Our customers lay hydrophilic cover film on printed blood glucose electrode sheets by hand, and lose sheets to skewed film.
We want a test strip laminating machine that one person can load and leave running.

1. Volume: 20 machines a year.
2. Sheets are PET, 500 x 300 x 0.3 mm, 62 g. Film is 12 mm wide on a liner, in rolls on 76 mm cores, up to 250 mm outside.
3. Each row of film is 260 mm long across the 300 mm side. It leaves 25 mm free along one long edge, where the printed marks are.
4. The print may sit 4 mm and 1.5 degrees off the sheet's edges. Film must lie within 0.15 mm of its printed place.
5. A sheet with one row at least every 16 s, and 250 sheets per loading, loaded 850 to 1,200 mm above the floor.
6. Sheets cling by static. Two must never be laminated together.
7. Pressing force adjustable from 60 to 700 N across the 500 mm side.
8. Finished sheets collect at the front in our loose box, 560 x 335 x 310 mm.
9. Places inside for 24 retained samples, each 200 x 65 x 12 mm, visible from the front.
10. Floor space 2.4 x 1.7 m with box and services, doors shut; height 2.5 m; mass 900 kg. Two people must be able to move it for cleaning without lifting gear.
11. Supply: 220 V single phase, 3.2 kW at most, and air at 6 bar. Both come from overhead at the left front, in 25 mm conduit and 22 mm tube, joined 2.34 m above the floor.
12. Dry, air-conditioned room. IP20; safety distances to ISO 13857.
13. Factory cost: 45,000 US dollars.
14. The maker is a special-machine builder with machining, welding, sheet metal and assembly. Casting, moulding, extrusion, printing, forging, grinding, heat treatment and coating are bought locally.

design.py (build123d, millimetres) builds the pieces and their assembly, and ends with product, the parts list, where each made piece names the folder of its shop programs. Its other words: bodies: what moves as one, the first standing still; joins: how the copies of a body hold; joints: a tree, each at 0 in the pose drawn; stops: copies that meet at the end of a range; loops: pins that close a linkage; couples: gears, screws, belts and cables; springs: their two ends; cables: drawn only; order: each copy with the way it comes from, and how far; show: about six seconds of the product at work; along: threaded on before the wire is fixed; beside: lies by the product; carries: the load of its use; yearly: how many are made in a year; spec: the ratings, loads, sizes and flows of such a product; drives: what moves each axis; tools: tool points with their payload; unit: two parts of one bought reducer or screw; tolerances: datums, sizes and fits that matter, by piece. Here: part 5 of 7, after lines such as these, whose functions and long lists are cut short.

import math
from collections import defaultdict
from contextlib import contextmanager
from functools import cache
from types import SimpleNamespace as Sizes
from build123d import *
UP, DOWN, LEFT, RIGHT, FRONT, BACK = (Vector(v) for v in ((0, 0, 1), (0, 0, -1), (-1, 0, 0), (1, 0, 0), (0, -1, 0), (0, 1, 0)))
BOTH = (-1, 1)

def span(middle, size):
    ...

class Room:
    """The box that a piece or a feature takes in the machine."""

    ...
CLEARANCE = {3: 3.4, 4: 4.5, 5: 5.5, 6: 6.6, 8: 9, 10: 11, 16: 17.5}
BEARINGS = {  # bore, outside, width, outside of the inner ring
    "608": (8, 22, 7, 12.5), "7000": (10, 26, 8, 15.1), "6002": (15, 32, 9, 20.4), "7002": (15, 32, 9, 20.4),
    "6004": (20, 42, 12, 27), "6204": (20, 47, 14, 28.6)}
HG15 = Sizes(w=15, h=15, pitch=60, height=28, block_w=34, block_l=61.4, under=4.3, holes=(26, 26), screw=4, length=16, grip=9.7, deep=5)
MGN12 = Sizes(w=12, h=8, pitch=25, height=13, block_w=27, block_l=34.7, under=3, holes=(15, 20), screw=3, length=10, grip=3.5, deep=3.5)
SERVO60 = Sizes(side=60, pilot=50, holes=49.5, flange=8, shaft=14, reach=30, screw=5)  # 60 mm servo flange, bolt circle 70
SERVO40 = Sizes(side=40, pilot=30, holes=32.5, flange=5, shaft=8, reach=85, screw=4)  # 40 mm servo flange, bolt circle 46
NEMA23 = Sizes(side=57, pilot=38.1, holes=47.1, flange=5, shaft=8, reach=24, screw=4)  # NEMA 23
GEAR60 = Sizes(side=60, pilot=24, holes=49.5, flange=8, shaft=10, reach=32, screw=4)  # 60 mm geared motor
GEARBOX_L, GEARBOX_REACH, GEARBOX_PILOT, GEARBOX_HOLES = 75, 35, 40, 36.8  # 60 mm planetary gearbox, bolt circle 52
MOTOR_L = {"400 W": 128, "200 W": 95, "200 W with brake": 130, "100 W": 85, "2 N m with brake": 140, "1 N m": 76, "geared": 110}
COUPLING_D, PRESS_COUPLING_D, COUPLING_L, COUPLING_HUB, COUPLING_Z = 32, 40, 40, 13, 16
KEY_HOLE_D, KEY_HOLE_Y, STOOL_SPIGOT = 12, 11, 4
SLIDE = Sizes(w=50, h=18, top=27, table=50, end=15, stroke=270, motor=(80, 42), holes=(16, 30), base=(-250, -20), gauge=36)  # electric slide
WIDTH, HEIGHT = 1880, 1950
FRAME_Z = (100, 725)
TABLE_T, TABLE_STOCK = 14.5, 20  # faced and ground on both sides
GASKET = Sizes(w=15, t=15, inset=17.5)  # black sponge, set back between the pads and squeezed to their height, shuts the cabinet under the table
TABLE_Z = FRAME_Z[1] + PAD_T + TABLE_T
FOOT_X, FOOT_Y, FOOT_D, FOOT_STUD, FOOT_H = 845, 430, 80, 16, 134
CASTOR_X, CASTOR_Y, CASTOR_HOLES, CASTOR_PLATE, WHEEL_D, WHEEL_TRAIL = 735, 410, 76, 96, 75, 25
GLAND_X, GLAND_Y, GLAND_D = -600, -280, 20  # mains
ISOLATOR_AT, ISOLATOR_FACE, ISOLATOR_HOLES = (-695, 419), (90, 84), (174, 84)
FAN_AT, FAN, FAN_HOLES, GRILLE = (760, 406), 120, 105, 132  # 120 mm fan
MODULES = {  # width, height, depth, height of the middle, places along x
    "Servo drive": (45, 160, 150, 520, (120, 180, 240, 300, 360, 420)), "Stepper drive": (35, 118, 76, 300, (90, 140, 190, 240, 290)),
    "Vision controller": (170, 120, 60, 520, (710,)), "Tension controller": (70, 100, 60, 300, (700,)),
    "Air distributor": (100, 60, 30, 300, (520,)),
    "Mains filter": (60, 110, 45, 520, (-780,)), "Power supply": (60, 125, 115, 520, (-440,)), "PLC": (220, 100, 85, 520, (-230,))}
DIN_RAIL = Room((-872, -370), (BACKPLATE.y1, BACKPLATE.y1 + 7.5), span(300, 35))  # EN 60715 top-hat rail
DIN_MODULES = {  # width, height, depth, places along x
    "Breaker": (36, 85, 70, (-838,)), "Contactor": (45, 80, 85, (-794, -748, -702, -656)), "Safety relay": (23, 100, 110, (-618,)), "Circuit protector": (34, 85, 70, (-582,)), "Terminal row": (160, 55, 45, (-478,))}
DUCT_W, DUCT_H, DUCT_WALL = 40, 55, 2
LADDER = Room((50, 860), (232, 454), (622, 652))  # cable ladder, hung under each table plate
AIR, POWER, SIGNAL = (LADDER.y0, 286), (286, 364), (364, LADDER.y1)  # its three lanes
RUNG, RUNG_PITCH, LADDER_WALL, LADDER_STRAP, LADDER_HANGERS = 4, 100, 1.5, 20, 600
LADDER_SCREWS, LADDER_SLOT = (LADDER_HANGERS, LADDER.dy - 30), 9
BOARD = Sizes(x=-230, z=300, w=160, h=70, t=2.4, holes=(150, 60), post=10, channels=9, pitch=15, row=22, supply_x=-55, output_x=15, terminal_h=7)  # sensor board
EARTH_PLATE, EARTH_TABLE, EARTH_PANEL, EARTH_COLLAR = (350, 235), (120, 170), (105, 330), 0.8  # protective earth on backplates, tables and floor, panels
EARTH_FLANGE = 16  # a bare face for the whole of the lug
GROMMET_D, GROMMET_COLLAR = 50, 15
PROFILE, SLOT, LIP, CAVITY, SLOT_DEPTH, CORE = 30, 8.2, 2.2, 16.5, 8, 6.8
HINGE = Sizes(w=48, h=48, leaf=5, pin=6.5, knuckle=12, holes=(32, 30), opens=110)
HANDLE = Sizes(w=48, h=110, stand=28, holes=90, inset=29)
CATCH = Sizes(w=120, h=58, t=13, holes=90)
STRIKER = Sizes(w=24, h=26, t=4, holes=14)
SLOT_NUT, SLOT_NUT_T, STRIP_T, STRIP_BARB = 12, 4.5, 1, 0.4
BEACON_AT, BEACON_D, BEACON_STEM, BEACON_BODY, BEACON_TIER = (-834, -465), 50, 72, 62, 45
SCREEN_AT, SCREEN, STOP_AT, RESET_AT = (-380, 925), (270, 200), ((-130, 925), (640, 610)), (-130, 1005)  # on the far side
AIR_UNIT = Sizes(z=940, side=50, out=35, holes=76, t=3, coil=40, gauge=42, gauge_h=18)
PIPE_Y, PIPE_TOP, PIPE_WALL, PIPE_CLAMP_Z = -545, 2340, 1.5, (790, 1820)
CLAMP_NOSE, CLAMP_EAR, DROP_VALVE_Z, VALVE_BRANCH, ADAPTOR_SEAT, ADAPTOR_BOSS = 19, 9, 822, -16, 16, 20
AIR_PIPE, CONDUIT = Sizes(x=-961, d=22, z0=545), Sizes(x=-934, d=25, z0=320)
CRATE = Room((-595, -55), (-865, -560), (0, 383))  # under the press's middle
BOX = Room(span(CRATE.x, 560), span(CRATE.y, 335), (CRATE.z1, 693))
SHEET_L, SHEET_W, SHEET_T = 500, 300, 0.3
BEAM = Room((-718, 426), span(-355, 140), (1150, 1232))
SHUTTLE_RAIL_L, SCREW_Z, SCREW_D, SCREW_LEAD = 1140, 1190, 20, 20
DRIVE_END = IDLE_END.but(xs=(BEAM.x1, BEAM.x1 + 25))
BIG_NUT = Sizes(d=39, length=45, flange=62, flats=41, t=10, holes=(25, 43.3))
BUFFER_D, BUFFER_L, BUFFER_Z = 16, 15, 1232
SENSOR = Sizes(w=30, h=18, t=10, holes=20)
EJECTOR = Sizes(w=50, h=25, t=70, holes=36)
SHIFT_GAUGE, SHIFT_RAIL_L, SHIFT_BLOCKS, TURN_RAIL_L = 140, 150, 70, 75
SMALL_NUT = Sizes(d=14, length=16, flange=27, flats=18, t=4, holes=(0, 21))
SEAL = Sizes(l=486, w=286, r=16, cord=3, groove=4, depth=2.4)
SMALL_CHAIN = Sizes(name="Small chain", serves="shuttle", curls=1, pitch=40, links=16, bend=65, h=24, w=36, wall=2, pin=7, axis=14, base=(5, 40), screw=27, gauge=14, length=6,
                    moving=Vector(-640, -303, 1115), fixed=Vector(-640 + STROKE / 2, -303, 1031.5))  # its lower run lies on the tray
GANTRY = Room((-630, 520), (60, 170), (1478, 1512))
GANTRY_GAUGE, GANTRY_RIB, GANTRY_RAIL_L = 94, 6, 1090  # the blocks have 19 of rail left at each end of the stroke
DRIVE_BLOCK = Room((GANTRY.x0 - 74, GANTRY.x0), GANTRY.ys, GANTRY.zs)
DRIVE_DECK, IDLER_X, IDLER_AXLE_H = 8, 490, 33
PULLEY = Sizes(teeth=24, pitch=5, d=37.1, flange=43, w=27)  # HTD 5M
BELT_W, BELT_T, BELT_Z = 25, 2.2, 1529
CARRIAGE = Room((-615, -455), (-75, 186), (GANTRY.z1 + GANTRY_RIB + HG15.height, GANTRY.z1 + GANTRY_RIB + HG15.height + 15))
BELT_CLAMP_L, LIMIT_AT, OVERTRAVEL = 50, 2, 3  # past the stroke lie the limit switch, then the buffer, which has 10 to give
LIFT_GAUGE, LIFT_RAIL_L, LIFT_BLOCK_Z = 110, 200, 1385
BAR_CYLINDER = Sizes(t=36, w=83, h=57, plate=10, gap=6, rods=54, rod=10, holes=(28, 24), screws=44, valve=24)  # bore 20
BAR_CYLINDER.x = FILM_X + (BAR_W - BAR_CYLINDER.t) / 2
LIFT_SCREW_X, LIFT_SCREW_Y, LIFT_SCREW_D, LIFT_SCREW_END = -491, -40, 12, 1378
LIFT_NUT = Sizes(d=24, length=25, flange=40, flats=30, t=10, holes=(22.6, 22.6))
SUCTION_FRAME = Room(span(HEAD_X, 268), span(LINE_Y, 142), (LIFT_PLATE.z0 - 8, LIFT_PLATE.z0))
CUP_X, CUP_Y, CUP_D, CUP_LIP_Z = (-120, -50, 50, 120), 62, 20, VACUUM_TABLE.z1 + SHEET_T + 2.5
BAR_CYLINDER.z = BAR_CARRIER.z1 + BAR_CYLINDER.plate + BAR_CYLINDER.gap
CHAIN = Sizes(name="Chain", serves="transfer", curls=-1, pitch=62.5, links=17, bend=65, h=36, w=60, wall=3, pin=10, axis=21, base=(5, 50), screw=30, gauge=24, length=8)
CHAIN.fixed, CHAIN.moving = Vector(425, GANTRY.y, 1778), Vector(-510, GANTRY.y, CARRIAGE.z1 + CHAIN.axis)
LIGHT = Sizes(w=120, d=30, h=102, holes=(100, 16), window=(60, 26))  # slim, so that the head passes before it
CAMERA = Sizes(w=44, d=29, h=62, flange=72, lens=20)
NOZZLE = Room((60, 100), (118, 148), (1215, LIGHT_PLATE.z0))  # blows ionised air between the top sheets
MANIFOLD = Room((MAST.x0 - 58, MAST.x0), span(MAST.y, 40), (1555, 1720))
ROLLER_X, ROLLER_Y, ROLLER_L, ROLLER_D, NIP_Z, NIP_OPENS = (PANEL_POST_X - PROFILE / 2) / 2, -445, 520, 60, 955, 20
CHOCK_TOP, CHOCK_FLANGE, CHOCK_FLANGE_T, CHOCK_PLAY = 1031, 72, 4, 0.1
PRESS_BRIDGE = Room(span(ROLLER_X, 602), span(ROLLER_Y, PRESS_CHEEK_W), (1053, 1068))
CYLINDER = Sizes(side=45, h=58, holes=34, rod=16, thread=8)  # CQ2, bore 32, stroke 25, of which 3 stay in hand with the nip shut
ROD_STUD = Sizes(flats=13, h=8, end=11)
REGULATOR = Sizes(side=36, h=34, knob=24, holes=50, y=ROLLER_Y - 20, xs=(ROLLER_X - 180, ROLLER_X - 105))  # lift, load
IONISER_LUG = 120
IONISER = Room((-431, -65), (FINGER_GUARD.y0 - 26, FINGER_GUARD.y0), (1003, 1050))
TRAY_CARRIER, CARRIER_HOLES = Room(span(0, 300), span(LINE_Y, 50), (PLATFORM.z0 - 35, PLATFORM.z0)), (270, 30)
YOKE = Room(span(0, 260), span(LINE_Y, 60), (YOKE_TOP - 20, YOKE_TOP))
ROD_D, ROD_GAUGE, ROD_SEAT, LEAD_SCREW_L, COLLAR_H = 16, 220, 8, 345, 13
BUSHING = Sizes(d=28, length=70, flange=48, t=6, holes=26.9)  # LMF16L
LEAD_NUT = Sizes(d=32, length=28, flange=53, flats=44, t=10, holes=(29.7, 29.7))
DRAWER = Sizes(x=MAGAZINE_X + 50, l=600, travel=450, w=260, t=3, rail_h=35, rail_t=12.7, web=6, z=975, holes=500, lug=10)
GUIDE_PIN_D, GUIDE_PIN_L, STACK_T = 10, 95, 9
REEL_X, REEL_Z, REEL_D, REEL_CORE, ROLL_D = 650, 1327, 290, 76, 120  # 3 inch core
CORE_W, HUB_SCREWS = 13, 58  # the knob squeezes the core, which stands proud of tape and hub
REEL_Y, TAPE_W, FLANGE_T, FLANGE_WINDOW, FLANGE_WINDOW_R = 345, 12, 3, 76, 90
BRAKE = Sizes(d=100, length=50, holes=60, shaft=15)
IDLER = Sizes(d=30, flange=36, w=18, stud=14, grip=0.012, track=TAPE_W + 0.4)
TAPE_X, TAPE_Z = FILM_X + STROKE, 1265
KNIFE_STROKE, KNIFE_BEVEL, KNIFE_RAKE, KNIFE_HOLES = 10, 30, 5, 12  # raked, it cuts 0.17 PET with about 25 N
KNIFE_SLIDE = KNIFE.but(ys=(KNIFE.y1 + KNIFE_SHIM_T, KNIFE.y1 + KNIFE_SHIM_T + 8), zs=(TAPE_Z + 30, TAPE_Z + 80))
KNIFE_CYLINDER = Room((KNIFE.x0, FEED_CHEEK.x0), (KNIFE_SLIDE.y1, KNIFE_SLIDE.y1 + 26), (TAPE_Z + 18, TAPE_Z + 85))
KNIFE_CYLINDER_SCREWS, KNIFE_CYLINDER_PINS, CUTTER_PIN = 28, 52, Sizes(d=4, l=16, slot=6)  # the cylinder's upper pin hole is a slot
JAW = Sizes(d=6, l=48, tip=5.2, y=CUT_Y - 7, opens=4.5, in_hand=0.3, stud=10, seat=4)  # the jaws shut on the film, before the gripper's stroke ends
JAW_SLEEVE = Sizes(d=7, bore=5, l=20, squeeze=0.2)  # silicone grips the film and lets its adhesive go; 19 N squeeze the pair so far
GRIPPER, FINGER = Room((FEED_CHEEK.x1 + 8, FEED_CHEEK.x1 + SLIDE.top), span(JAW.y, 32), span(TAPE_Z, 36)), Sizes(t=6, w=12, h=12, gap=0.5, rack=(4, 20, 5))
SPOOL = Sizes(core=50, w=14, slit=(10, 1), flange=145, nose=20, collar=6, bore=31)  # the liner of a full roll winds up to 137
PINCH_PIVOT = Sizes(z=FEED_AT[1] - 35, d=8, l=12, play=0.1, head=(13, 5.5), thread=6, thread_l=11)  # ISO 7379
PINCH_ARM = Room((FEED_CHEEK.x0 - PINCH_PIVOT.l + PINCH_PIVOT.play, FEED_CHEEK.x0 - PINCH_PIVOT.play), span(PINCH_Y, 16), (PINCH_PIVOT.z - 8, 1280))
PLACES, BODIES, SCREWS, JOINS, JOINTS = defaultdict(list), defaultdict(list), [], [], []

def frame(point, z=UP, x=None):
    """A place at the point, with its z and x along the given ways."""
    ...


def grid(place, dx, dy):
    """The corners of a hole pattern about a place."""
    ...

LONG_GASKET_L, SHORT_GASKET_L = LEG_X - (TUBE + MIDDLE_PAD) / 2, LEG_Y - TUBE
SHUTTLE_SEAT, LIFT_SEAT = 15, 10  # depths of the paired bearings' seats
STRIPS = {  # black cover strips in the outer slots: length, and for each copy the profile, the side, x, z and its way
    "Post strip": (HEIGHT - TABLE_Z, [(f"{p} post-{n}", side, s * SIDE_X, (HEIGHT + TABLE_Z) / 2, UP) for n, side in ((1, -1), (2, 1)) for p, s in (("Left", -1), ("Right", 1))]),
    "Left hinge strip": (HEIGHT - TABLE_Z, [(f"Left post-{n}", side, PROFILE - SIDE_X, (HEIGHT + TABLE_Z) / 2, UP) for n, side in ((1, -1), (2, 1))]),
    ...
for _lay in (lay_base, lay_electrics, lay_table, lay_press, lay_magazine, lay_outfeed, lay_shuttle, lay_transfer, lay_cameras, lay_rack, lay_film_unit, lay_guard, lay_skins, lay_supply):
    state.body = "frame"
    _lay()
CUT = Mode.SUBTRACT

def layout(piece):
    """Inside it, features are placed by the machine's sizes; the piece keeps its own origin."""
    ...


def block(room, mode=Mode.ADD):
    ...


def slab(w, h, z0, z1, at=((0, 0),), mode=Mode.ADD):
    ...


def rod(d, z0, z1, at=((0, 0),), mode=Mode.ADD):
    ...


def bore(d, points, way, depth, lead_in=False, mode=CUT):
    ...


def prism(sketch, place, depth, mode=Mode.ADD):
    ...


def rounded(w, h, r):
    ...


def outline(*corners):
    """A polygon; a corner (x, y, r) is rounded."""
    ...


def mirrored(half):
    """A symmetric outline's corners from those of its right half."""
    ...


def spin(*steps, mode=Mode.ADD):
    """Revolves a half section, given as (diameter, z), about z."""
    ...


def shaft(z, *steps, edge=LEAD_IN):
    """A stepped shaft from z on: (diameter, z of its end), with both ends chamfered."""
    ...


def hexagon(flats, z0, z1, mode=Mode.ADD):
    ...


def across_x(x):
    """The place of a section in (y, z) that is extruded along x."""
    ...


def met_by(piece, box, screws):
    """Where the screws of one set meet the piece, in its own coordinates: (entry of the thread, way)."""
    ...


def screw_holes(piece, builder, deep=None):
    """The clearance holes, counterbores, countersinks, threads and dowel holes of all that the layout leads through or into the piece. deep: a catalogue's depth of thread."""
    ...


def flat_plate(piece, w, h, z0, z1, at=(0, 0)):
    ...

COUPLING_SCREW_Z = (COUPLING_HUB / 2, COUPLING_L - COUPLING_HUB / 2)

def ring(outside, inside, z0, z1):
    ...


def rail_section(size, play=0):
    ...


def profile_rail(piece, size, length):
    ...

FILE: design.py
def rail_block(piece, size):
    with BuildPart() as runner:
        slab(0.7 * size.block_l, size.block_w, size.under, size.height)
        slab(size.block_l, size.block_w - 1, size.under, size.height - 1)  # end caps with wipers
        prism(rail_section(size, 0.04), across_x(-size.block_l / 2), size.block_l, CUT)
        screw_holes(piece, runner, size.deep)
    return runner.part


def make_shuttle_rail():
    return profile_rail("Shuttle rail", HG15, SHUTTLE_RAIL_L)


def make_gantry_rail():
    return profile_rail("Gantry rail", HG15, GANTRY_RAIL_L)


def make_lift_rail():
    return profile_rail("Lift rail", HG15, LIFT_RAIL_L)


def make_shift_rail():
    return profile_rail("Shift rail", MGN12, SHIFT_RAIL_L)


def make_turn_rail():
    return profile_rail("Turn rail", MGN12, TURN_RAIL_L)


def make_rail_block():
    return rail_block("Rail block", HG15)


def make_small_block():
    return rail_block("Small block", MGN12)


def flange_nut(piece, size, screw_d):
    with BuildPart() as nut:
        rod(size.flange, -size.t, 0)
        slab(size.flats, size.flange, -size.t, 0, mode=Mode.INTERSECT)
        rod(size.d, 0, size.length)
        rod(screw_d + 0.1, -size.t, size.length, mode=CUT)
        screw_holes(piece, nut)
    return nut.part


def make_shuttle_nut():
    return flange_nut("Shuttle nut", BIG_NUT, SCREW_D)


def make_lift_nut():
    return flange_nut("Lift nut", LIFT_NUT, LIFT_SCREW_D)


def make_stage_nut():
    return flange_nut("Stage nut", SMALL_NUT, SERVO40.shaft)


def make_magazine_nut():
    return flange_nut("Magazine nut", LEAD_NUT, ROD_D)


SHUTTLE_SHOULDER, LIFT_SHOULDER = DRIVE_END.x1 - SHUTTLE_SEAT - BEAM.x0, CARRIAGE.z1 - LIFT_SEAT - LIFT_SCREW_END


def make_shuttle_screw():
    with BuildPart() as spindle:
        shaft(-BEARINGS["6002"][2], (15, 0), (SCREW_D, SHUTTLE_SHOULDER), (15, SHUTTLE_SHOULDER + 28), (12, SHUTTLE_SHOULDER + SHUTTLE_SEAT + 35))
    return spindle.part


def make_lift_screw():
    with BuildPart() as spindle:
        shaft(0, (LIFT_SCREW_D, LIFT_SHOULDER), (10, LIFT_SHOULDER + 25), (8, LIFT_SHOULDER + LIFT_SEAT + 35))
    return spindle.part


def coupling(near_bore, d=COUPLING_D):
    with BuildPart() as body:
        shaft(0, (d, COUPLING_HUB), (d - 5, COUPLING_L - COUPLING_HUB), (d, COUPLING_L))
        bore(7, [(-d / 2, KEY_HOLE_Y, z) for z in COUPLING_SCREW_Z], RIGHT, d / 2 - 6)  # down to the heads of the clamp screws
        rod(near_bore, 0, COUPLING_L / 2, mode=CUT)
        rod(SERVO60.shaft, COUPLING_L / 2 - 4 * (near_bore == SERVO60.shaft), COUPLING_L, mode=CUT)
    return body.part


def make_shuttle_coupling():
    return coupling(12)


def make_lift_coupling():
    return coupling(8)


def make_press_coupling():
    return coupling(SERVO60.shaft, PRESS_COUPLING_D)


def stator(piece, size, length, shaft_d=None, plugs=1):
    """The flange lies at z = 0, the body behind it, with the corners free for the screws and the two plugs on one side."""
    corner = size.side - size.holes + 10
    with BuildPart() as case:
        prism(rounded(size.side, size.side, 3), Pos(0, 0, -length), length)
        slab(corner, corner, -length, -size.flange, [(p.X, p.Y) for p in grid(Pos(), size.side, size.side)], CUT)
        rod(size.pilot, 0, 2.5)
        with BuildSketch(Plane.XY.offset(-0.4 * length)):  # the seam between the front housing and the rest
            Rectangle(size.side, size.side)
            Rectangle(size.side - 4, size.side - 4, mode=CUT)
        extrude(amount=3, mode=CUT)
        for z in (-length + 12, -length / 2):
            slab(12, 16, z - 9, z + 9, [(plugs * (size.side / 2 + 4), 0)])
        rod((shaft_d or size.shaft) + 0.1, 8 - length, 2.5, mode=CUT)
        rod(size.side / 2 + 1, -0.55 * length - 1, -size.flange - 9, mode=CUT)
        screw_holes(piece, case)
    return case.part


def rotor(size, length, shaft_d=None, reach=None, flat=False):
    with BuildPart() as spindle:
        shaft(8 - length, (shaft_d or size.shaft, reach or size.reach))
        rod(size.side / 2, -0.55 * length, -size.flange - 10)  # magnets
        if flat:
            slab(1, size.shaft, 5, size.reach, [(-size.shaft / 2, 0)], CUT)
    return spindle.part


def make_shuttle_motor_stator():
    return stator("Shuttle motor stator", SERVO60, MOTOR_L["400 W"])


def make_shuttle_motor_rotor():
    return rotor(SERVO60, MOTOR_L["400 W"])


def make_transfer_motor_stator():
    return stator("Transfer motor stator", SERVO60, MOTOR_L["400 W"])


def make_transfer_motor_rotor():
    return rotor(SERVO60, MOTOR_L["400 W"])


def make_lift_motor_stator():
    return stator("Lift motor stator", SERVO60, MOTOR_L["200 W with brake"])


def make_lift_motor_rotor():
    return rotor(SERVO60, MOTOR_L["200 W with brake"])


def make_press_motor_stator():
    return stator("Press motor stator", SERVO60, MOTOR_L["200 W"])


def make_press_motor_rotor():
    return rotor(SERVO60, MOTOR_L["200 W"])


def make_stage_motor_stator():
    return stator("Stage motor stator", SERVO40, MOTOR_L["100 W"])


def make_stage_motor_rotor():
    return rotor(SERVO40, MOTOR_L["100 W"])


def make_magazine_motor_stator():
    return stator("Magazine motor stator", NEMA23, MOTOR_L["2 N m with brake"], ROD_D)


def make_magazine_motor_rotor():
    return rotor(NEMA23, MOTOR_L["2 N m with brake"], ROD_D, LEAD_SCREW_L)


def make_feed_motor_stator():
    return stator("Feed motor stator", NEMA23, MOTOR_L["1 N m"], plugs=-1)


def make_feed_motor_rotor():
    return rotor(NEMA23, MOTOR_L["1 N m"], flat=True)


def make_winder_motor_stator():
    return stator("Winder motor stator", GEAR60, MOTOR_L["geared"], plugs=-1)


def make_winder_motor_rotor():
    return rotor(GEAR60, MOTOR_L["geared"], flat=True)


def gearbox(piece, square_face):
    with BuildPart() as case:
        rod(SERVO60.side - 6 * square_face, -GEARBOX_L, 0)
        prism(rounded(SERVO60.side, SERVO60.side, 3), Pos(0, 0, -GEARBOX_L), 12)
        if square_face:
            prism(rounded(SERVO60.side, SERVO60.side, 3), Pos(0, 0, -SERVO60.flange), SERVO60.flange)
        rod(SERVO60.pilot if square_face else GEARBOX_PILOT, 0, 3)
        rod(SERVO60.pilot, -GEARBOX_L, 3 - GEARBOX_L, mode=CUT)
        rod(24.1, -GEARBOX_L, -31, mode=CUT)
        rod(28.2, -31, -12, mode=CUT)
        rod(SERVO60.shaft + 0.1, -GEARBOX_L, 3, mode=CUT)
        screw_holes(piece, case)
    return case.part


def gearbox_input():
    with BuildPart() as hub:
        shaft(4 - GEARBOX_L, (24, -31), (10, -22))  # with the sun wheel
        slab(12, 1, -GEARBOX_L, 14 - GEARBOX_L, [(9, 0)], CUT)
        rod(SERVO60.shaft, -GEARBOX_L, SERVO60.reach + 1 - GEARBOX_L, mode=CUT)
    return hub.part


def gearbox_output():
    with BuildPart() as spindle:
        shaft(-30.5, (28, -12.1), (SERVO60.shaft, GEARBOX_REACH))  # with the planet carrier
        rod(10.2, -30.5, -21.5, mode=CUT)
    return spindle.part


def make_transfer_gearbox():
    return gearbox("Transfer gearbox", False)


def make_press_gearbox():
    return gearbox("Press gearbox", True)


make_transfer_gearbox_input = make_press_gearbox_input = gearbox_input
make_transfer_gearbox_output = make_press_gearbox_output = gearbox_output


def pulley(z, hole):
    half = PULLEY.w / 2
    with BuildPart() as body:
        shaft(z - half, (PULLEY.flange, z - half + 0.8), (PULLEY.d, z + half - 0.8), (PULLEY.flange, z + half), edge=0.2)
        rod(hole, z - half, z + half, mode=CUT)
    return body.part


def make_drive_pulley():
    return pulley(0, SERVO60.shaft)


def make_idler_pulley():
    return pulley(BELT_Z - GANTRY.z1, 16.1)

def make_idler_axle():
    with BuildPart() as axle:
        shaft(0, (24, 3.4), (16, 30.6), (20, IDLER_AXLE_H))
        screw_holes("Idler axle", axle)
    return axle.part


def make_belt():
    with BuildPart() as belt:
        with BuildSketch():
            SlotCenterToCenter(IDLER_X - DRIVE_BLOCK.x, PULLEY.d + 2 * BELT_T)
            SlotCenterToCenter(IDLER_X - DRIVE_BLOCK.x, PULLEY.d, mode=CUT)
        extrude(amount=BELT_W / 2, both=True)
    return belt.part


def make_belt_clamp():
    depth = CARRIAGE.z0 - BELT_Z + BELT_W / 2 + 1
    with BuildPart() as clamp:
        block(Room(span(0, BELT_CLAMP_L), (-6, 28), (-depth, 0)))
        slab(BELT_CLAMP_L, BELT_T, -depth, BELT_W + 1.5 - depth, mode=CUT)
        screw_holes("Belt clamp", clamp)
    return clamp.part


def make_buffer():
    with BuildPart() as buffer:
        spin((0, -8), (6, -8), (6, 0), (BUFFER_D, 0), (BUFFER_D - 3, BUFFER_L), (0, BUFFER_L))
    return buffer.part


def chain_cheeks(chain, x, inner, run):
    """The two cheeks round one pin of a drag chain: the inner ones carry the pins, the outer ones the eyes."""
    y = chain.w / 2 - chain.wall * (1.5 if inner else 0.5) - 0.1 * inner
    for s in BOTH:
        start = (x, s * y - chain.wall / 2, 0)
        bore(chain.h, [start], BACK, chain.wall, mode=Mode.ADD)
        slab(abs(run), chain.wall, *span(0, chain.h), [(x + run / 2, s * y)])
        if inner:
            bore(chain.pin, [(x, s * y, 0)], BACK * s, chain.w / 2 - y, mode=Mode.ADD)
        else:
            bore(chain.pin + 0.2, [start], BACK, chain.wall)


def chain_link(chain):
    web = chain.pitch - chain.h - 1
    with BuildPart() as link:
        slab(web, chain.w, *span(0, chain.h), [(-chain.pitch / 2, 0)])
        slab(web, chain.w - 4 * chain.wall - 0.2, *span(0, chain.h - 2 * chain.wall), [(-chain.pitch / 2, 0)], CUT)
        chain_cheeks(chain, 0, True, -chain.pitch / 2)
        chain_cheeks(chain, -chain.pitch, False, chain.pitch / 2)
    return link.part


def chain_end(chain, inner):
    with BuildPart() as end:
        block(Room(chain.base, span(0, chain.w), (-chain.axis, chain.wall - chain.axis - 0.1)))
        block(Room((chain.h / 2 + 1, chain.base[1]), span(0, chain.w), (-chain.axis, chain.wall - chain.axis)))
        chain_cheeks(chain, 0, inner, chain.base[1])
        screw_holes(f"{chain.name} {'driver' if inner else 'anchor'}", end)
    return end.part


def make_chain_link():
    return chain_link(CHAIN)


def make_chain_anchor():
    return chain_end(CHAIN, False)


def make_chain_driver():
    return chain_end(CHAIN, True)


def make_small_chain_link():
    return chain_link(SMALL_CHAIN)


def make_small_chain_anchor():
    return chain_end(SMALL_CHAIN, False)


def make_small_chain_driver():
    return chain_end(SMALL_CHAIN, True)


def make_stop_collar():
    with BuildPart() as collar:
        add(ring(34, ROD_D, 0, COLLAR_H))
        slab(17, 1.5, 0, COLLAR_H, [(12, 0)], CUT)
    return collar.part


def make_slide_body():
    """Its table runs in the groove between the end blocks; the motor stands behind one of them."""
    s, (motor_l, motor_side) = SLIDE, SLIDE.motor
    way = Room((-s.stroke - s.table / 2, s.table / 2), span(0, 20.1), (7.95, s.top))
    with BuildPart() as body:
        block(Room((way.x0 - s.end, way.x1 + s.end), span(0, s.w), (0, s.top - 1)))
        block(way, CUT)
        block(way.but(ys=span(0, s.w), zs=(s.h, s.top)), CUT)
        block(Room((way.x1 + s.end, way.x1 + s.end + motor_l), span(0, motor_side), (0, motor_side)))
        plug_socket((way.x1 + s.end + motor_l - 15, 0, motor_side), UP, 12)
        screw_holes("Slide body", body)
    return body.part


def make_slide_table():
    with BuildPart() as table:
        slab(SLIDE.table, SLIDE.w - 6, SLIDE.h + 0.05, SLIDE.top)
        slab(SLIDE.table, 20, 8, SLIDE.h + 0.05)
        screw_holes("Slide table", table)
    return table.part


DRAWER_LUG_X = DRAWER.lug - DRAWER.l / 2


def make_drawer_rail_outer():
    d = DRAWER
    with BuildPart() as rail:
        slab(d.l, d.rail_h, 0, d.rail_t - 0.7)
        slab(d.l, 24.1, d.web, d.rail_t, mode=CUT)
        slab(d.travel + d.lug, 6.2, d.web - 2, d.web, [(DRAWER_LUG_X + d.travel / 2, 0)], CUT)  # its ends stop the lug
        screw_holes("Drawer rail outer", rail)
    return rail.part


def make_drawer_rail_inner():
    d = DRAWER
    with BuildPart() as rail:
        slab(d.l, 24, d.web + 0.05, d.rail_t)
        slab(d.lug, 6, d.web - 1.9, d.web + 0.05, [(DRAWER_LUG_X, 0)])
        screw_holes("Drawer rail inner", rail)
    return rail.part


def make_ball_bushing():
    with BuildPart() as bushing:
        shaft(0, (BUSHING.flange, BUSHING.t), (BUSHING.d, BUSHING.length))
        rod(ROD_D + 0.04, 0, BUSHING.length, mode=CUT)
        screw_holes("Ball bushing", bushing)
    return bushing.part


def make_guide_rod():
    with BuildPart() as bar:
        shaft(0, (ROD_D, TRAY_CARRIER.z0 - YOKE.z1 + 2 * ROD_SEAT))
        screw_holes("Guide rod", bar)
    return bar.part


def make_powder_brake():
    with BuildPart() as brake:
        shaft(0, (BRAKE.d, BRAKE.length), edge=2)
        rod(25.1, 0, BRAKE.length - 2, mode=CUT)
        screw_holes("Powder brake", brake)
    return brake.part


def make_powder_brake_rotor():
    return ring(25, BRAKE.shaft, 1, BRAKE.length - 3)


def make_reel_knob():
    with BuildPart() as knob:
        shaft(-15, (8, 0), (36, 8), (56, 22))
    return knob.part


def make_liner_core():
    with BuildPart() as core:
        add(ring(SPOOL.core, SPOOL.nose + 0.4, 0, SPOOL.w))
        slab(*SPOOL.slit, 0, SPOOL.w, [((SPOOL.core - SPOOL.slit[0]) / 2, 0)], CUT)
    return core.part


def make_shoulder_screw():
    p, (head, head_h) = PINCH_PIVOT, PINCH_PIVOT.head
    with BuildPart() as bolt:
        shaft(-p.thread_l, (p.thread, 0), (p.d - 0.04, p.l), (head, p.l + head_h))
        hexagon(4, p.l + head_h - 3, p.l + head_h, CUT)
    return bolt.part


def make_pinch_stud():
    reach = PINCH_ARM.x0 - TAPE_X
    with BuildPart() as pin:
        shaft(-8, (6, 0), (14, reach - TAPE_W / 2 - 0.1), (10, reach + TAPE_W / 2 + 0.1), (14, reach + TAPE_W / 2 + 3))
    return pin.part


def make_pinch_roller():
    return ring(IDLER.d, 10.1, *span(PINCH_ARM.x0 - TAPE_X, TAPE_W))


# ================================================================ bought: air
def plug_socket(point, way, d=8):
    """The mouth of a round socket."""
    bore(d, [point], -way, 2.5)


def make_nip_cylinder():
    with BuildPart() as body:
        prism(rounded(CYLINDER.side + 2, CYLINDER.side + 2, 3), Pos(), CYLINDER.h)
        rod(CYLINDER.rod + 0.1, 0, 30 + NIP_OPENS, mode=CUT)
        bore(10, [(0, CYLINDER.side / 2, z) for z in (12, CYLINDER.h - 12)], BACK, 14, mode=Mode.ADD)  # throttles
        plug_socket((0, CYLINDER.side / 2 + 1, CYLINDER.h / 2), BACK)  # of its two switches
        screw_holes("Nip cylinder", body)
    return body.part


def make_nip_regulator():
    r = REGULATOR
    with BuildPart() as body:
        prism(rounded(r.side, r.side, 3), Pos(), r.h)
        slab(r.holes + 12, 14, 0, 3)
        shaft(r.h, (20, r.h + 6), (30, r.h + r.knob), edge=1.5)
        bore(10, [(x, r.side / 2, 12) for x in span(0, 16)], BACK, 10, mode=Mode.ADD)  # in and out
        screw_holes("Nip regulator", body)
    return body.part


def make_nip_cylinder_rod():
    with BuildPart() as piston:
        shaft(CHOCK_TOP + ROD_STUD.h - PRESS_BRIDGE.z1, (CYLINDER.rod, 30))
        screw_holes("Nip cylinder rod", piston)
    return piston.part


BAR_RODS = [(0, y) for y in (-BAR_CYLINDER.rods / 2, 0, BAR_CYLINDER.rods / 2)]


def make_bar_cylinder():
    c = BAR_CYLINDER
    with BuildPart() as body:
        slab(c.t, c.w, 0, c.h)
        slab(c.t - 8, c.w - 20, c.h, c.h + c.valve)  # valve and regulator
        rod(c.rod + 0.1, 0, c.h - 2, BAR_RODS, CUT)
        plug_socket((0, -16, c.h + c.valve), UP)
        screw_holes("Bar cylinder", body)
    return body.part


def make_bar_slide():
    c = BAR_CYLINDER
    with BuildPart() as slide:
        slab(c.t - 6, c.w - 2, -c.gap - c.plate, -c.gap)
        rod(c.rod, -c.gap, c.h - 2, BAR_RODS)
        screw_holes("Bar slide", slide)
    return slide.part


def make_gripper():
    w, h, t = FINGER.rack
    with BuildPart() as body:
        Box(*GRIPPER.size)
        block(Room((-GRIPPER.dx / 2, t + 0.05 - GRIPPER.dx / 2), span(0, 2 * (w + FINGER.gap) + 0.1), span(0, h + 2 * JAW.opens)), CUT)
        plug_socket((3, -GRIPPER.dy / 2, 0), FRONT)  # of its two switches
        screw_holes("Gripper", body)
    return body.part


def make_gripper_finger():
    (w, h, t), gap = FINGER.rack, FINGER.gap
    with BuildPart() as finger:
        block(Room(span(0, FINGER.w), (gap, FINGER.h), (gap, FINGER.t)))
        screw_holes("Gripper finger", finger, JAW.seat + 1)
        block(Room((gap, w + gap), span(0, h), (-t, 0)))
        block(Room((gap, w + gap), (gap, h / 2), (0, gap)))
    return finger.part


def make_jaw_stud():
    with BuildPart() as pin:
        shaft(-JAW.seat, (3, JAW.stud - JAW.seat), edge=0.3)
    return pin.part


def make_jaw_sleeve():
    return ring(JAW_SLEEVE.d, JAW_SLEEVE.bore, 0, JAW_SLEEVE.l)


def make_air_nozzle():
    n = NOZZLE
    with BuildPart() as nozzle:
        Box(*n.size)
        with layout("Air nozzle"):
            prism(outline((n.y0, n.z0 + 2), (n.y0, n.z0 + 22), (n.y0 - 10, n.z0 + 14), (n.y0 - 10, n.z0 + 10)), across_x(n.x0), n.dx)
            plug_socket((n.x, n.y1, n.z + 12), BACK)
        screw_holes("Air nozzle", nozzle)
    return nozzle.part


PRESSURE_SOCKET = (0, AIR_UNIT.gauge / 2, AIR_UNIT.out + (AIR_UNIT.side + AIR_UNIT.gauge_h) / 2)
COIL_SOCKET = (0, AIR_UNIT.side / 2 + AIR_UNIT.coil, AIR_UNIT.out)


def air_unit(piece):
    """A block of the air service unit on its wall bracket, with its ports to the left and right."""
    u = AIR_UNIT
    with BuildPart() as unit:
        slab(u.holes + 10, 30, 0, u.t)
        prism(rounded(u.side, u.side, 4), Pos(0, 0, u.t), u.out + u.side / 2 - u.t)
        top, under = ((0, s * u.side / 2, u.out) for s in (1, -1))
        if piece == "Filter regulator":
            bore(36, [top], BACK, 50, mode=Mode.ADD)  # knob
            bore(44, [under], FRONT, 90, mode=Mode.ADD)  # bowl
            bore(10, [under], FRONT, 105, mode=Mode.ADD)  # drain
            rod(u.gauge, u.out, u.out + u.side / 2 + u.gauge_h)  # gauge with pressure switch
        else:
            bore(30, [top], BACK, u.coil, mode=Mode.ADD)  # coil and spool switch
            bore(20, [under], FRONT, 40, mode=Mode.ADD)  # silencer
        plug_socket(PRESSURE_SOCKET if piece == "Filter regulator" else COIL_SOCKET, BACK)
        screw_holes(piece, unit)
    return unit.part


def make_filter_regulator():
    return air_unit("Filter regulator")


def make_dump_valve():
    return air_unit("Dump valve")


KNIFE_TONGUE = Room(span(TAPE_X, 8), (KNIFE_SLIDE.y1, KNIFE_SLIDE.y1 + 5), KNIFE_SLIDE.zs)
KNIFE_SOCKET = (0, KNIFE_CYLINDER.dy / 2, KNIFE_CYLINDER.dz / 2 - 10)  # of its two switches


def make_knife_cylinder():
    with BuildPart() as body:
        Box(*KNIFE_CYLINDER.size)
        with layout("Knife cylinder"):
            block(KNIFE_TONGUE.but(xs=span(TAPE_X, KNIFE_TONGUE.dx + 0.1), zs=(KNIFE_SLIDE.z0 - KNIFE_STROKE, KNIFE_SLIDE.z1)), CUT)
        plug_socket(KNIFE_SOCKET, BACK)
        screw_holes("Knife cylinder", body)
        prism(rounded(CUTTER_PIN.d, CUTTER_PIN.slot, CUTTER_PIN.d / 2), frame((KNIFE_CYLINDER.dx / 2, 0, KNIFE_CYLINDER_PINS / 2), LEFT), CUTTER_PIN.l / 2 + 1, CUT)
    return body.part


def make_knife_slide():
    with BuildPart() as slide:
        Box(*KNIFE_SLIDE.size)
        with layout("Knife slide"):
            block(KNIFE_TONGUE)
        screw_holes("Knife slide", slide)
    return slide.part


def make_air_fitting():
    with BuildPart() as body:
        hexagon(10, 0, 6)
        shaft(-4, (5, 3), (9.5, 16))
        rod(2.5, -4, 16, mode=CUT)
        rod(6, 6, 16, mode=CUT)
    return body.part


def make_cup_stem():
    with BuildPart() as stem:
        shaft(-12, (7, 0), (8, 12), (3, 22), edge=0.3)  # barb for tube 4 x 2.5
        hexagon(12, -5, 0)
        rod(1.8, -12, 22, mode=CUT)
    return stem.part


def make_suction_cup():
    lip = CUP_LIP_Z - SUCTION_FRAME.z0
    with BuildPart() as cup:
        spin((7, -7), (12, -7), (12, -12), (17, -14.5), (11, -17), (CUP_D, lip), (CUP_D - 3, lip), (8, -17), (13, -14.5), (7, -12))
    return cup.part


def ejector(piece):
    with BuildPart() as body:
        prism(rounded(EJECTOR.w, EJECTOR.h, 3), Pos(), EJECTOR.t)
        rod(12, EJECTOR.t, EJECTOR.t + 5)  # vacuum port
        plug_socket((EJECTOR.w / 2 * (1 if piece == "Table ejector" else -1), 0, 20), RIGHT if piece == "Table ejector" else LEFT)
        screw_holes(piece, body)
    return body.part


def make_table_ejector():
    return ejector("Table ejector")


def make_head_ejector():
    return ejector("Head ejector")


VALVE_Z = [MANIFOLD.z + k * 20 for k in range(-3, 4)]


def make_valve_manifold():
    m = MANIFOLD
    with BuildPart() as manifold:
        with layout("Valve manifold"):
            block(m.but(xs=(m.x1 - 10, m.x1)))
            for z in VALVE_Z:
                block(m.but(zs=span(z, 18)))
            bore(12, [(m.x0, m.y, z) for z in VALVE_Z], LEFT, 18, mode=Mode.ADD)
        screw_holes("Valve manifold", manifold)
    return manifold.part


def make_ball_valve():
    with BuildPart() as valve:
        shaft(-32, (28, 14))
        for d, x, length in ((24, 0, 45), (32, 45, 38), (20, 83, 37)):
            bore(d, [(-x, 0, VALVE_BRANCH)], LEFT, length, mode=Mode.ADD)
        rod(AIR_PIPE.d, 0, 14, mode=CUT)
        rod(14, VALVE_BRANCH - 7, 0, mode=CUT)
        bore(10, [(0, 0, VALVE_BRANCH)], LEFT, 120)
    return valve.part


def make_conduit_adaptor():
    with BuildPart() as adaptor:
        shaft(-20, (CONDUIT.d + 5, ADAPTOR_SEAT), edge=1.5)
        bore(11, [(0, -CLAMP_NOSE, ADAPTOR_SEAT / 2)], BACK, CLAMP_NOSE, mode=Mode.ADD)
        bore(11, [(ADAPTOR_BOSS, 0, -ADAPTOR_SEAT / 2)], LEFT, ADAPTOR_BOSS, mode=Mode.ADD)  # for the earth lug
        rod(CONDUIT.d + 0.1, 0, ADAPTOR_SEAT, mode=CUT)
        rod(CONDUIT.d - 2 * PIPE_WALL, -20, 0, mode=CUT)
        screw_holes("Conduit adaptor", adaptor)
    return adaptor.part


def make_conduit_bush():
    inside = CONDUIT.d - 2 * PIPE_WALL
    with BuildPart() as bush:
        spin((inside - 3, -12), (inside, -12), (inside, 0), (CONDUIT.d, 0), (CONDUIT.d, 3), (inside, 3), (inside - 3, 1))
    return bush.part


def make_valve_lever():
    with BuildPart() as lever:
        bore(12, [(-64, -16, VALVE_BRANCH)], FRONT, 8, mode=Mode.ADD)
        prism(rounded(70, 14, 7), frame((-84, -22, VALVE_BRANCH), FRONT), 4)
    return lever.part


def make_drop_valve():
    with BuildPart() as valve:
        rod(AIR_PIPE.d + 6, -10, 10)
        prism(outline((-12, -4), (-12, 8), (-34, 14), (-62, 0), (-88, -8), (-86, -14), (-34, -8)), frame((0, 6, 0), FRONT), 12)
        rod(AIR_PIPE.d, -10, 10, mode=CUT)
    return valve.part


# ================================================================ bought: electrics
def make_module(piece):
    """A panel-mounting case, with a lug above and below and its plugs on the face."""
    w, h, d = MODULES[piece][:3]
    with BuildPart() as case:
        slab(w, h, 0, d)
        slab(min(w, 30), h + 28, 0, 3)
        slab(min(w - 10, 60), 24, d, d + 10, [(0, y) for y in span(0, h - 40)])
        screw_holes(piece, case)
    return case.part


def make_din_module(piece):
    w, h, d, _ = DIN_MODULES[piece]
    edge = DIN_RAIL.dz / 2
    with BuildPart() as case:
        slab(w, h, 0, d - 20)
        slab(w, 45, d - 20, d)
        slab(w, 2, -4, 0, [(0, s * (edge + 1.05)) for s in BOTH])
        slab(w, 0.6, -4, -1.05, [(0, s * (edge - 0.25)) for s in BOTH])  # catches
    return case.part


def make_din_rail():
    edge, h = DIN_RAIL.dz / 2, DIN_RAIL.dy
    with BuildPart() as rail:
        prism(outline(*mirrored([(13.5, 0), (13.5, h - 1), (edge, h - 1), (edge, h), (12.5, h), (12.5, 1)])), across_x(-DIN_RAIL.dx / 2), DIN_RAIL.dx)
        screw_holes("DIN rail", rail)
    return rail.part


def duct(piece, length, pitch):
    """Slotted sides, and a lid that leaves both ends open."""
    count = int((length - 40) // pitch)
    with BuildPart() as body:
        slab(length, DUCT_W, 0, DUCT_H)
        slab(length, DUCT_W - 2 * DUCT_WALL, DUCT_WALL, DUCT_H - DUCT_WALL, mode=CUT)
        slab(90, DUCT_W - 2 * DUCT_WALL, DUCT_WALL, DUCT_H, [(x, 0) for x in span(0, length)], CUT)
        slab(pitch / 2, DUCT_W, 10, DUCT_H - 12, [((k - (count - 1) / 2) * pitch, 0) for k in range(count)], CUT)
        screw_holes(piece, body)
    return body.part


RUNG_X = [(k - 4) * RUNG_PITCH for k in range(9)]


def make_cable_ladder():
    """Two dividers keep hoses, power and signals apart. It hangs on four slotted straps."""
    low, high = (z - TABLE_Z + TABLE_T for z in LADDER.zs)
    walls, edge = [(0, y - LADDER.y) for y in (*AIR, *SIGNAL)], LADDER.dy / 2
    with BuildPart() as ladder:
        slab(LADDER.dx, LADDER_WALL, low, high, walls)
        slab(RUNG, LADDER.dy, low, low + RUNG, [(x, 0) for x in RUNG_X])
        for x in span(0, LADDER_HANGERS):
            slab(LADDER_STRAP, LADDER_WALL, low, 0, [(x, s * edge) for s in BOTH])
            slab(LADDER_STRAP, 24, -LADDER_WALL, 0, [(x, s * (edge - 12)) for s in BOTH])
        prism(rounded(LADDER_SLOT, CLEARANCE[5], CLEARANCE[5] / 2), [frame(p) for p in grid(Pos(0, 0, -LADDER_WALL), *LADDER_SCREWS)], LADDER_WALL, CUT)
    return ladder.part


def make_wall_duct():
    return duct("Wall duct", HEIGHT - TABLE_Z - 6, 18)


def make_board_post():
    with BuildPart() as post:
        hexagon(5.5, 0, BOARD.post)
        rod(3, -5, 0)
        screw_holes("Board post", post)
    return post.part


def make_bulkhead_gland():
    with BuildPart() as gland:
        hexagon(26, 0, 6)
        shaft(-12, (GLAND_D, 3), (24, 22))
        rod(12.5, -12, 22, mode=CUT)
    return gland.part


def make_grommet():
    with BuildPart() as grommet:  # the sponge insert in its collar closes round the leads, and is not drawn
        spin((GROMMET_D - 6, GROMMET_COLLAR), (GROMMET_D, GROMMET_COLLAR), (GROMMET_D, 3), (GROMMET_D + 10, 3), (GROMMET_D + 10, 0), (GROMMET_D, 0), (GROMMET_D, -TABLE_T), (GROMMET_D + 1.4, -TABLE_T), (GROMMET_D - 2, -TABLE_T - 3), (GROMMET_D - 6, -TABLE_T - 3))
    return grommet.part


def sensor_case(piece):
    with BuildPart() as case:
        slab(SENSOR.w, SENSOR.h, 0, SENSOR.t)
        plug_socket((SENSOR.w / 2, 0, SENSOR.t / 2), RIGHT)
        screw_holes(piece, case)
    return case.part


def make_sensor():
    return sensor_case("Sensor")


def make_height_sensor():
    return sensor_case("Height sensor")


def make_camera_light():
    with BuildPart() as light:
        slab(LIGHT.w, LIGHT.d, 0, LIGHT.h)
        slab(*LIGHT.window, 0, LIGHT.h - 14, mode=CUT)
        rod(CAMERA.lens + 2, 0, LIGHT.h, mode=CUT)
        plug_socket((0, LIGHT.d / 2, 50), BACK)
        screw_holes("Camera light", light)
    return light.part


def make_camera():
    with BuildPart() as camera:
        prism(rounded(CAMERA.w, CAMERA.d, 4), Pos(), CAMERA.h)
        slab(CAMERA.flange, 20, 0, 4)
        rod(CAMERA.lens, -45, 0)  # lens
        plug_socket((0, CAMERA.d / 2, 40), BACK, 12)
        screw_holes("Camera", camera)
    return camera.part


def make_ioniser():
    with BuildPart() as bar:
        prism(rounded(IONISER.dy, IONISER.dz, 4), across_x(-IONISER.dx / 2), IONISER.dx)
        slab(24, 3, 0, PRESS_BRIDGE.z1 - IONISER.z, [(s * IONISER_LUG, IONISER.dy / 2 - 1.5) for s in BOTH])
        prism(rounded(IONISER.dy, IONISER.dz + 3, 4), [across_x(x - 10) for x in span(0, IONISER.dx - 20)], 20)  # end caps
        rod(8, -IONISER.dz / 2 - 6, 0, [(k * 40, 0) for k in range(-3, 4)])  # emitters
        plug_socket((-IONISER.dx / 2, 0, 4), LEFT)
        screw_holes("Ioniser", bar)
    return bar.part


def make_earth_lug():
    with BuildPart() as lug:
        rod(9, 0, 1)
        slab(6, 18, 0, 1, [(0, 9)])
        bore(6, [(0, 10, 3)], BACK, 10, mode=Mode.ADD)
        rod(CLEARANCE[4], 0, 1, mode=CUT)
    return lug.part


def make_earth_stud():
    with BuildPart() as pin:
        shaft(0, (EARTH_FLANGE, EARTH_COLLAR), (4, 8), edge=0.2)
    return pin.part


def make_isolator():
    with BuildPart() as switch:
        slab(ISOLATOR_HOLES[0] + 16, ISOLATOR_HOLES[1] + 16, -3, 0)
        rod(12, -13, 0, [(p.X, p.Y) for p in grid(Pos(), *ISOLATOR_HOLES)])
        slab(*ISOLATOR_FACE, -70, 8)
        screw_holes("Isolator", switch)
    return switch.part


def make_isolator_dial():
    with BuildPart() as dial:
        prism(rounded(68, 68, 5), Pos(0, 0, 8), 4)
    return dial.part


def make_isolator_knob():
    with BuildPart() as knob:
        shaft(12, (58, 24), edge=2)
        prism(rounded(14, 62, 7), Pos(0, 0, 20), 20)
    return knob.part


def make_fan():
    with BuildPart() as fan:
        prism(rounded(FAN, FAN, 5), Pos(), 38)
        rod(FAN - 4, 0, 38, mode=CUT)
        rod(44, 2, 36)
        with Locations(*[Rot(0, 0, k * 360 / 7) * Pos(37, 0, 17) * Rot(40, 0, 0) for k in range(7)]):
            Box(36, 30, 1.5)
        slab(FAN - 2, 5, 33, 36)
        screw_holes("Fan", fan)
    return fan.part


def make_fan_grille():
    """Rings round a hub, on four spokes that run to the corners."""
    with BuildPart() as grille:
        prism(rounded(GRILLE, GRILLE, 7), Pos(), 10)
        with BuildSketch():
            for d in range(FAN - 4, 20, -16):
                Circle(d / 2)
                Circle(d / 2 - 4.5, mode=CUT)
            for turn in (-45, 45):
                Rectangle(GRILLE, 4, rotation=turn, mode=CUT)
        extrude(amount=10, mode=CUT)
        screw_holes("Fan grille", grille)
    return grille.part


def make_touch_screen():
    with BuildPart() as screen:
        prism(rounded(*SCREEN, 6), Pos(), 16)
        slab(SCREEN[0] - 50, SCREEN[1] - 45, 15, 16, mode=CUT)
        slab(SCREEN[0] - 32, SCREEN[1] - 32, -45, 0)
        screw_holes("Touch screen", screen)
    return screen.part


def make_stop_button():
    with BuildPart() as button:
        spin((0, -45), (22, -45), (22, 2), (29, 2), (29, 18), (40, 20), (40, 28), (30, 33), (0, 34))
    return button.part


def make_reset_button():
    with BuildPart() as button:
        shaft(-45, (22, 0), (29, 10), (22, 12))
    return button.part


def make_stop_button_collar():
    return ring(60, 22, 0, 2)


def make_beacon():
    with BuildPart() as beacon:
        spin((0, -22), (16, -22), (16, 0), (46, 0), (46, 6), (28, 12), (28, 24), (42, 32), (42, 50), (28, 58), (28, BEACON_STEM), (BEACON_D, BEACON_STEM + 6),
             (BEACON_D, BEACON_STEM + BEACON_BODY), (0, BEACON_STEM + BEACON_BODY))
        rod(9, -22, BEACON_STEM, mode=CUT)
    return beacon.part


def lamp():
    with BuildPart() as lens:
        shaft(0, (BEACON_D, BEACON_TIER), edge=1.5)
    return lens.part


make_green_lamp = make_amber_lamp = make_red_lamp = lamp


# ================================================================ bought: fittings of guard and base, and what the machine works on
def hinge_leaf(piece, side):
    """The door's leaf has the middle knuckle, the post's the outer two and the pin."""
    third, pin = HINGE.h / 3, lambda y: [(0, y, HINGE.pin)]
    with BuildPart() as leaf:
        prism(rounded(HINGE.w / 2 - 1, HINGE.h, 3), Pos(side * (HINGE.w / 4 + 0.5), 0), HINGE.leaf)
        bore(HINGE.knuckle + 0.6, pin(-HINGE.h / 2), BACK, HINGE.h)
        for y in ((0,) if side > 0 else (-third, third)):
            bore(HINGE.knuckle, pin(y - third / 2 + 0.05), BACK, third - 0.1, mode=Mode.ADD)
            slab(8, third - 0.1, 1, HINGE.leaf, [(side * 5, y)])
        bore(5 + 0.1 * (side > 0), pin(0.05 - HINGE.h / 2), BACK, HINGE.h - 0.1, mode=CUT if side > 0 else Mode.ADD)
        if side > 0:  # the lug that meets the post when the door is open
            with Locations(Pos(0, 0, HINGE.pin) * Rot(0, HINGE.opens, 0)):
                slab(6, third - 0.1, -HINGE.pin, 0, [(-7, 0)])
        else:
            slab(13, third, 0, HINGE.leaf, [(-6.5, 0)], CUT)
        screw_holes(piece, leaf)
    return leaf.part


def make_hinge_leaf():
    return hinge_leaf("Hinge leaf", 1)


def make_hinge_post_leaf():
    return hinge_leaf("Hinge post leaf", -1)


def make_door_handle():
    with BuildPart() as handle:
        prism(rounded(HANDLE.w, HANDLE.h, 5), Pos(), HANDLE.stand)
        slab(HANDLE.w, HANDLE.holes - 24, 3, HANDLE.stand - 4, [(-8, 0)], CUT)  # for the fingers
        screw_holes("Door handle", handle)
    return handle.part


def make_door_catch():
    with BuildPart() as catch:
        slab(CATCH.w, CATCH.h, 0, CATCH.t, [(0, CATCH.h / 2 - 10)])
        slab(CATCH.w, CATCH.h, 0, STRIKER.t, [(0, (PROFILE + CATCH.h) / 2)], CUT)  # the strikers of both doors shut against this step
        screw_holes("Door catch", catch)
    return catch.part


def make_door_striker():
    return flat_plate("Door striker", STRIKER.w, STRIKER.h, 0, STRIKER.t)


def make_strip(piece):
    """Its two legs snap behind the slot's lips, and are notched over the slot nuts."""
    length, half = STRIPS[piece][0], SLOT / 2
    with BuildPart() as strip:
        section = outline(*mirrored([(half, 0), (half, LIP), (half + STRIP_BARB, LIP), (half - 0.2, LIP + 2), (half - 0.7, LIP + 2), (half - 0.7, STRIP_T)]))
        prism(section, across_x(-length / 2), length)
        box = strip.part.bounding_box()
        nuts = [(p.X, 0) for screws in SCREWS if piece in screws.through for p, _ in met_by(piece, box, screws)]
        if nuts:
            slab(SLOT_NUT + 4, CAVITY, LIP - 0.2, SLOT_DEPTH, nuts, CUT)
        screw_holes(piece, strip)
    return strip.part


def make_long_gasket():
    return flat_plate("Long gasket", LONG_GASKET_L, GASKET.w, 0, GASKET.t)


def make_short_gasket():
    return flat_plate("Short gasket", SHORT_GASKET_L, GASKET.w, 0, GASKET.t)


def make_levelling_foot():
    with BuildPart() as foot:
        spin((0, 0), (FOOT_D, 0), (FOOT_D, 8), (FOOT_D - 10, 16), (30, 26), (FOOT_STUD, 28), (FOOT_STUD, FOOT_H), (0, FOOT_H))
        hexagon(24, 26, 44)
    return foot.part


def make_castor_plate():
    with BuildPart() as plate:
        prism(rounded(CASTOR_PLATE, CASTOR_PLATE, 8), Pos(0, 0, -4), 4)
        rod(60, -12, -4)
        screw_holes("Castor plate", plate)
    return plate.part


def make_castor_wheel():
    axle = 5 + WHEEL_D / 2 - FRAME_Z[0]  # the feet lift it 5 off the floor
    with BuildPart() as castor:
        rod(56, -16, -12)
        prism(outline((-18, -14), (18, -14), (WHEEL_TRAIL + 12, axle - 8), (WHEEL_TRAIL - 8, axle - 10)), [frame((0, y, 0), FRONT) for y in (21, -18)], 3)
        with Locations(frame((WHEEL_TRAIL, 0, axle), FRONT)):
            rod(WHEEL_D, -16, 16)
            rod(12, -25, 25)
    return castor.part


def make_crate():
    """It lies on its side, with its ribbed bottom toward the front."""
    w, h, rib = CRATE.dx, CRATE.dz, 8
    with BuildPart() as crate:
        with Locations(frame((0, -CRATE.dy / 2, 0), BACK)):
            prism(rounded(w - 12, h, 16), Pos(), CRATE.dy)
            prism(rounded(w, h, 16), [Pos(0, 0, z) for z in (rib + 20, CRATE.dy - 30)], 30)
            prism(rounded(w - 18, h - 6, 13), Pos(0, 0, rib + 3), CRATE.dy, CUT)
            prism(rounded(w - 18, h - 6, 13), Pos(), rib, CUT)
            slab(3, h - 4, 0, rib, [(k * w / 8, 0) for k in range(-3, 4)])
            slab(w - 16, 3, 0, rib, [(0, k * h / 6) for k in range(-2, 3)])
            slope, corners = math.degrees(math.atan2(h - 6, w - 18)), [(s, t) for s in BOTH for t in BOTH]
            with Locations(*[Pos(s * (w - 18) / 4, t * (h - 6) / 4) * Rot(0, 0, -s * t * slope) for s, t in corners]):
                slab(math.hypot(w - 18, h - 6) / 2, 3, 0, rib)
            rings = [(s * w * 3 / 8, t * h / 3) for s, t in corners]
            with Locations(*[Pos(x, y) * Rot(0, 0, math.degrees(math.atan2(y, x)) + math.copysign(10, x * y)) for x, y in rings]):
                slab(76, 3, 0, rib, [(38, 0)])
            rod(24, 0, rib, rings)
            rod(18, 0, rib, rings, CUT)
        prism(rounded(36, 100, 12), across_x(-w / 2) * Pos(CRATE.dy / 2 - 60, 0), w, CUT)  # hand holes
    return crate.part


def make_box():
    taper, wall = 14, 2.5
    with BuildPart() as tub:
        loft([rounded(BOX.dx - 2 * taper, BOX.dy - 2 * taper, 12).face(), Pos(0, 0, BOX.dz) * rounded(BOX.dx - 16, BOX.dy - 16, 12).face()])
        prism(rounded(BOX.dx, BOX.dy, 20), Pos(0, 0, BOX.dz - 12), 12)
        loft([Pos(0, 0, wall) * rounded(BOX.dx - 2 * (taper + wall), BOX.dy - 2 * (taper + wall), 9.5).face(), Pos(0, 0, BOX.dz) * rounded(BOX.dx - 16 - 2 * wall, BOX.dy - 16 - 2 * wall, 9.5).face()], mode=CUT)
    return tub.part


def make_box_latch():
    with BuildPart() as latch:
        prism(outline((0, 0), (5, 0), (10, -30), (26, -48), (22, -66), (14, -64), (16, -52), (0, -34)), frame((0, 45, 0), FRONT), 90)
    return latch.part


def make_sheet():
    return flat_plate("Sheet", SHEET_L, SHEET_W, 0, SHEET_T)


def make_sheet_stack():
    return flat_plate("Sheet stack", SHEET_L, SHEET_W, 0, STACK_T)

def make_film_roll():
    with BuildPart() as roll:
        rod(REEL_CORE + 10, 0, CORE_W)
        rod(ROLL_D, *span(CORE_W / 2, TAPE_W))
        rod(REEL_CORE, 0, CORE_W, mode=CUT)
    return roll.part


def make_table_seal():
    with BuildPart() as seal:
        path = rounded(SEAL.l, SEAL.w, SEAL.r).wire()
        with BuildSketch(Plane(origin=path @ 0, z_dir=path % 0)):
            Circle(SEAL.cord / 2)
        sweep(path=path)
    return seal.part


# ================================================================ what each piece is
ALU, EXTRUDED, SHEET_ALU, STEEL, DC01, STAINLESS = "aluminium 6061-T6", "aluminium 6063-T6", "aluminium 5052-H32", "mild steel S235", "steel DC01", "stainless steel 304"
WHITE, SILVER, BLACK, NYLON = "#dfeaee paint", "aluminium", "#1b1d20 paint", "black plastic"
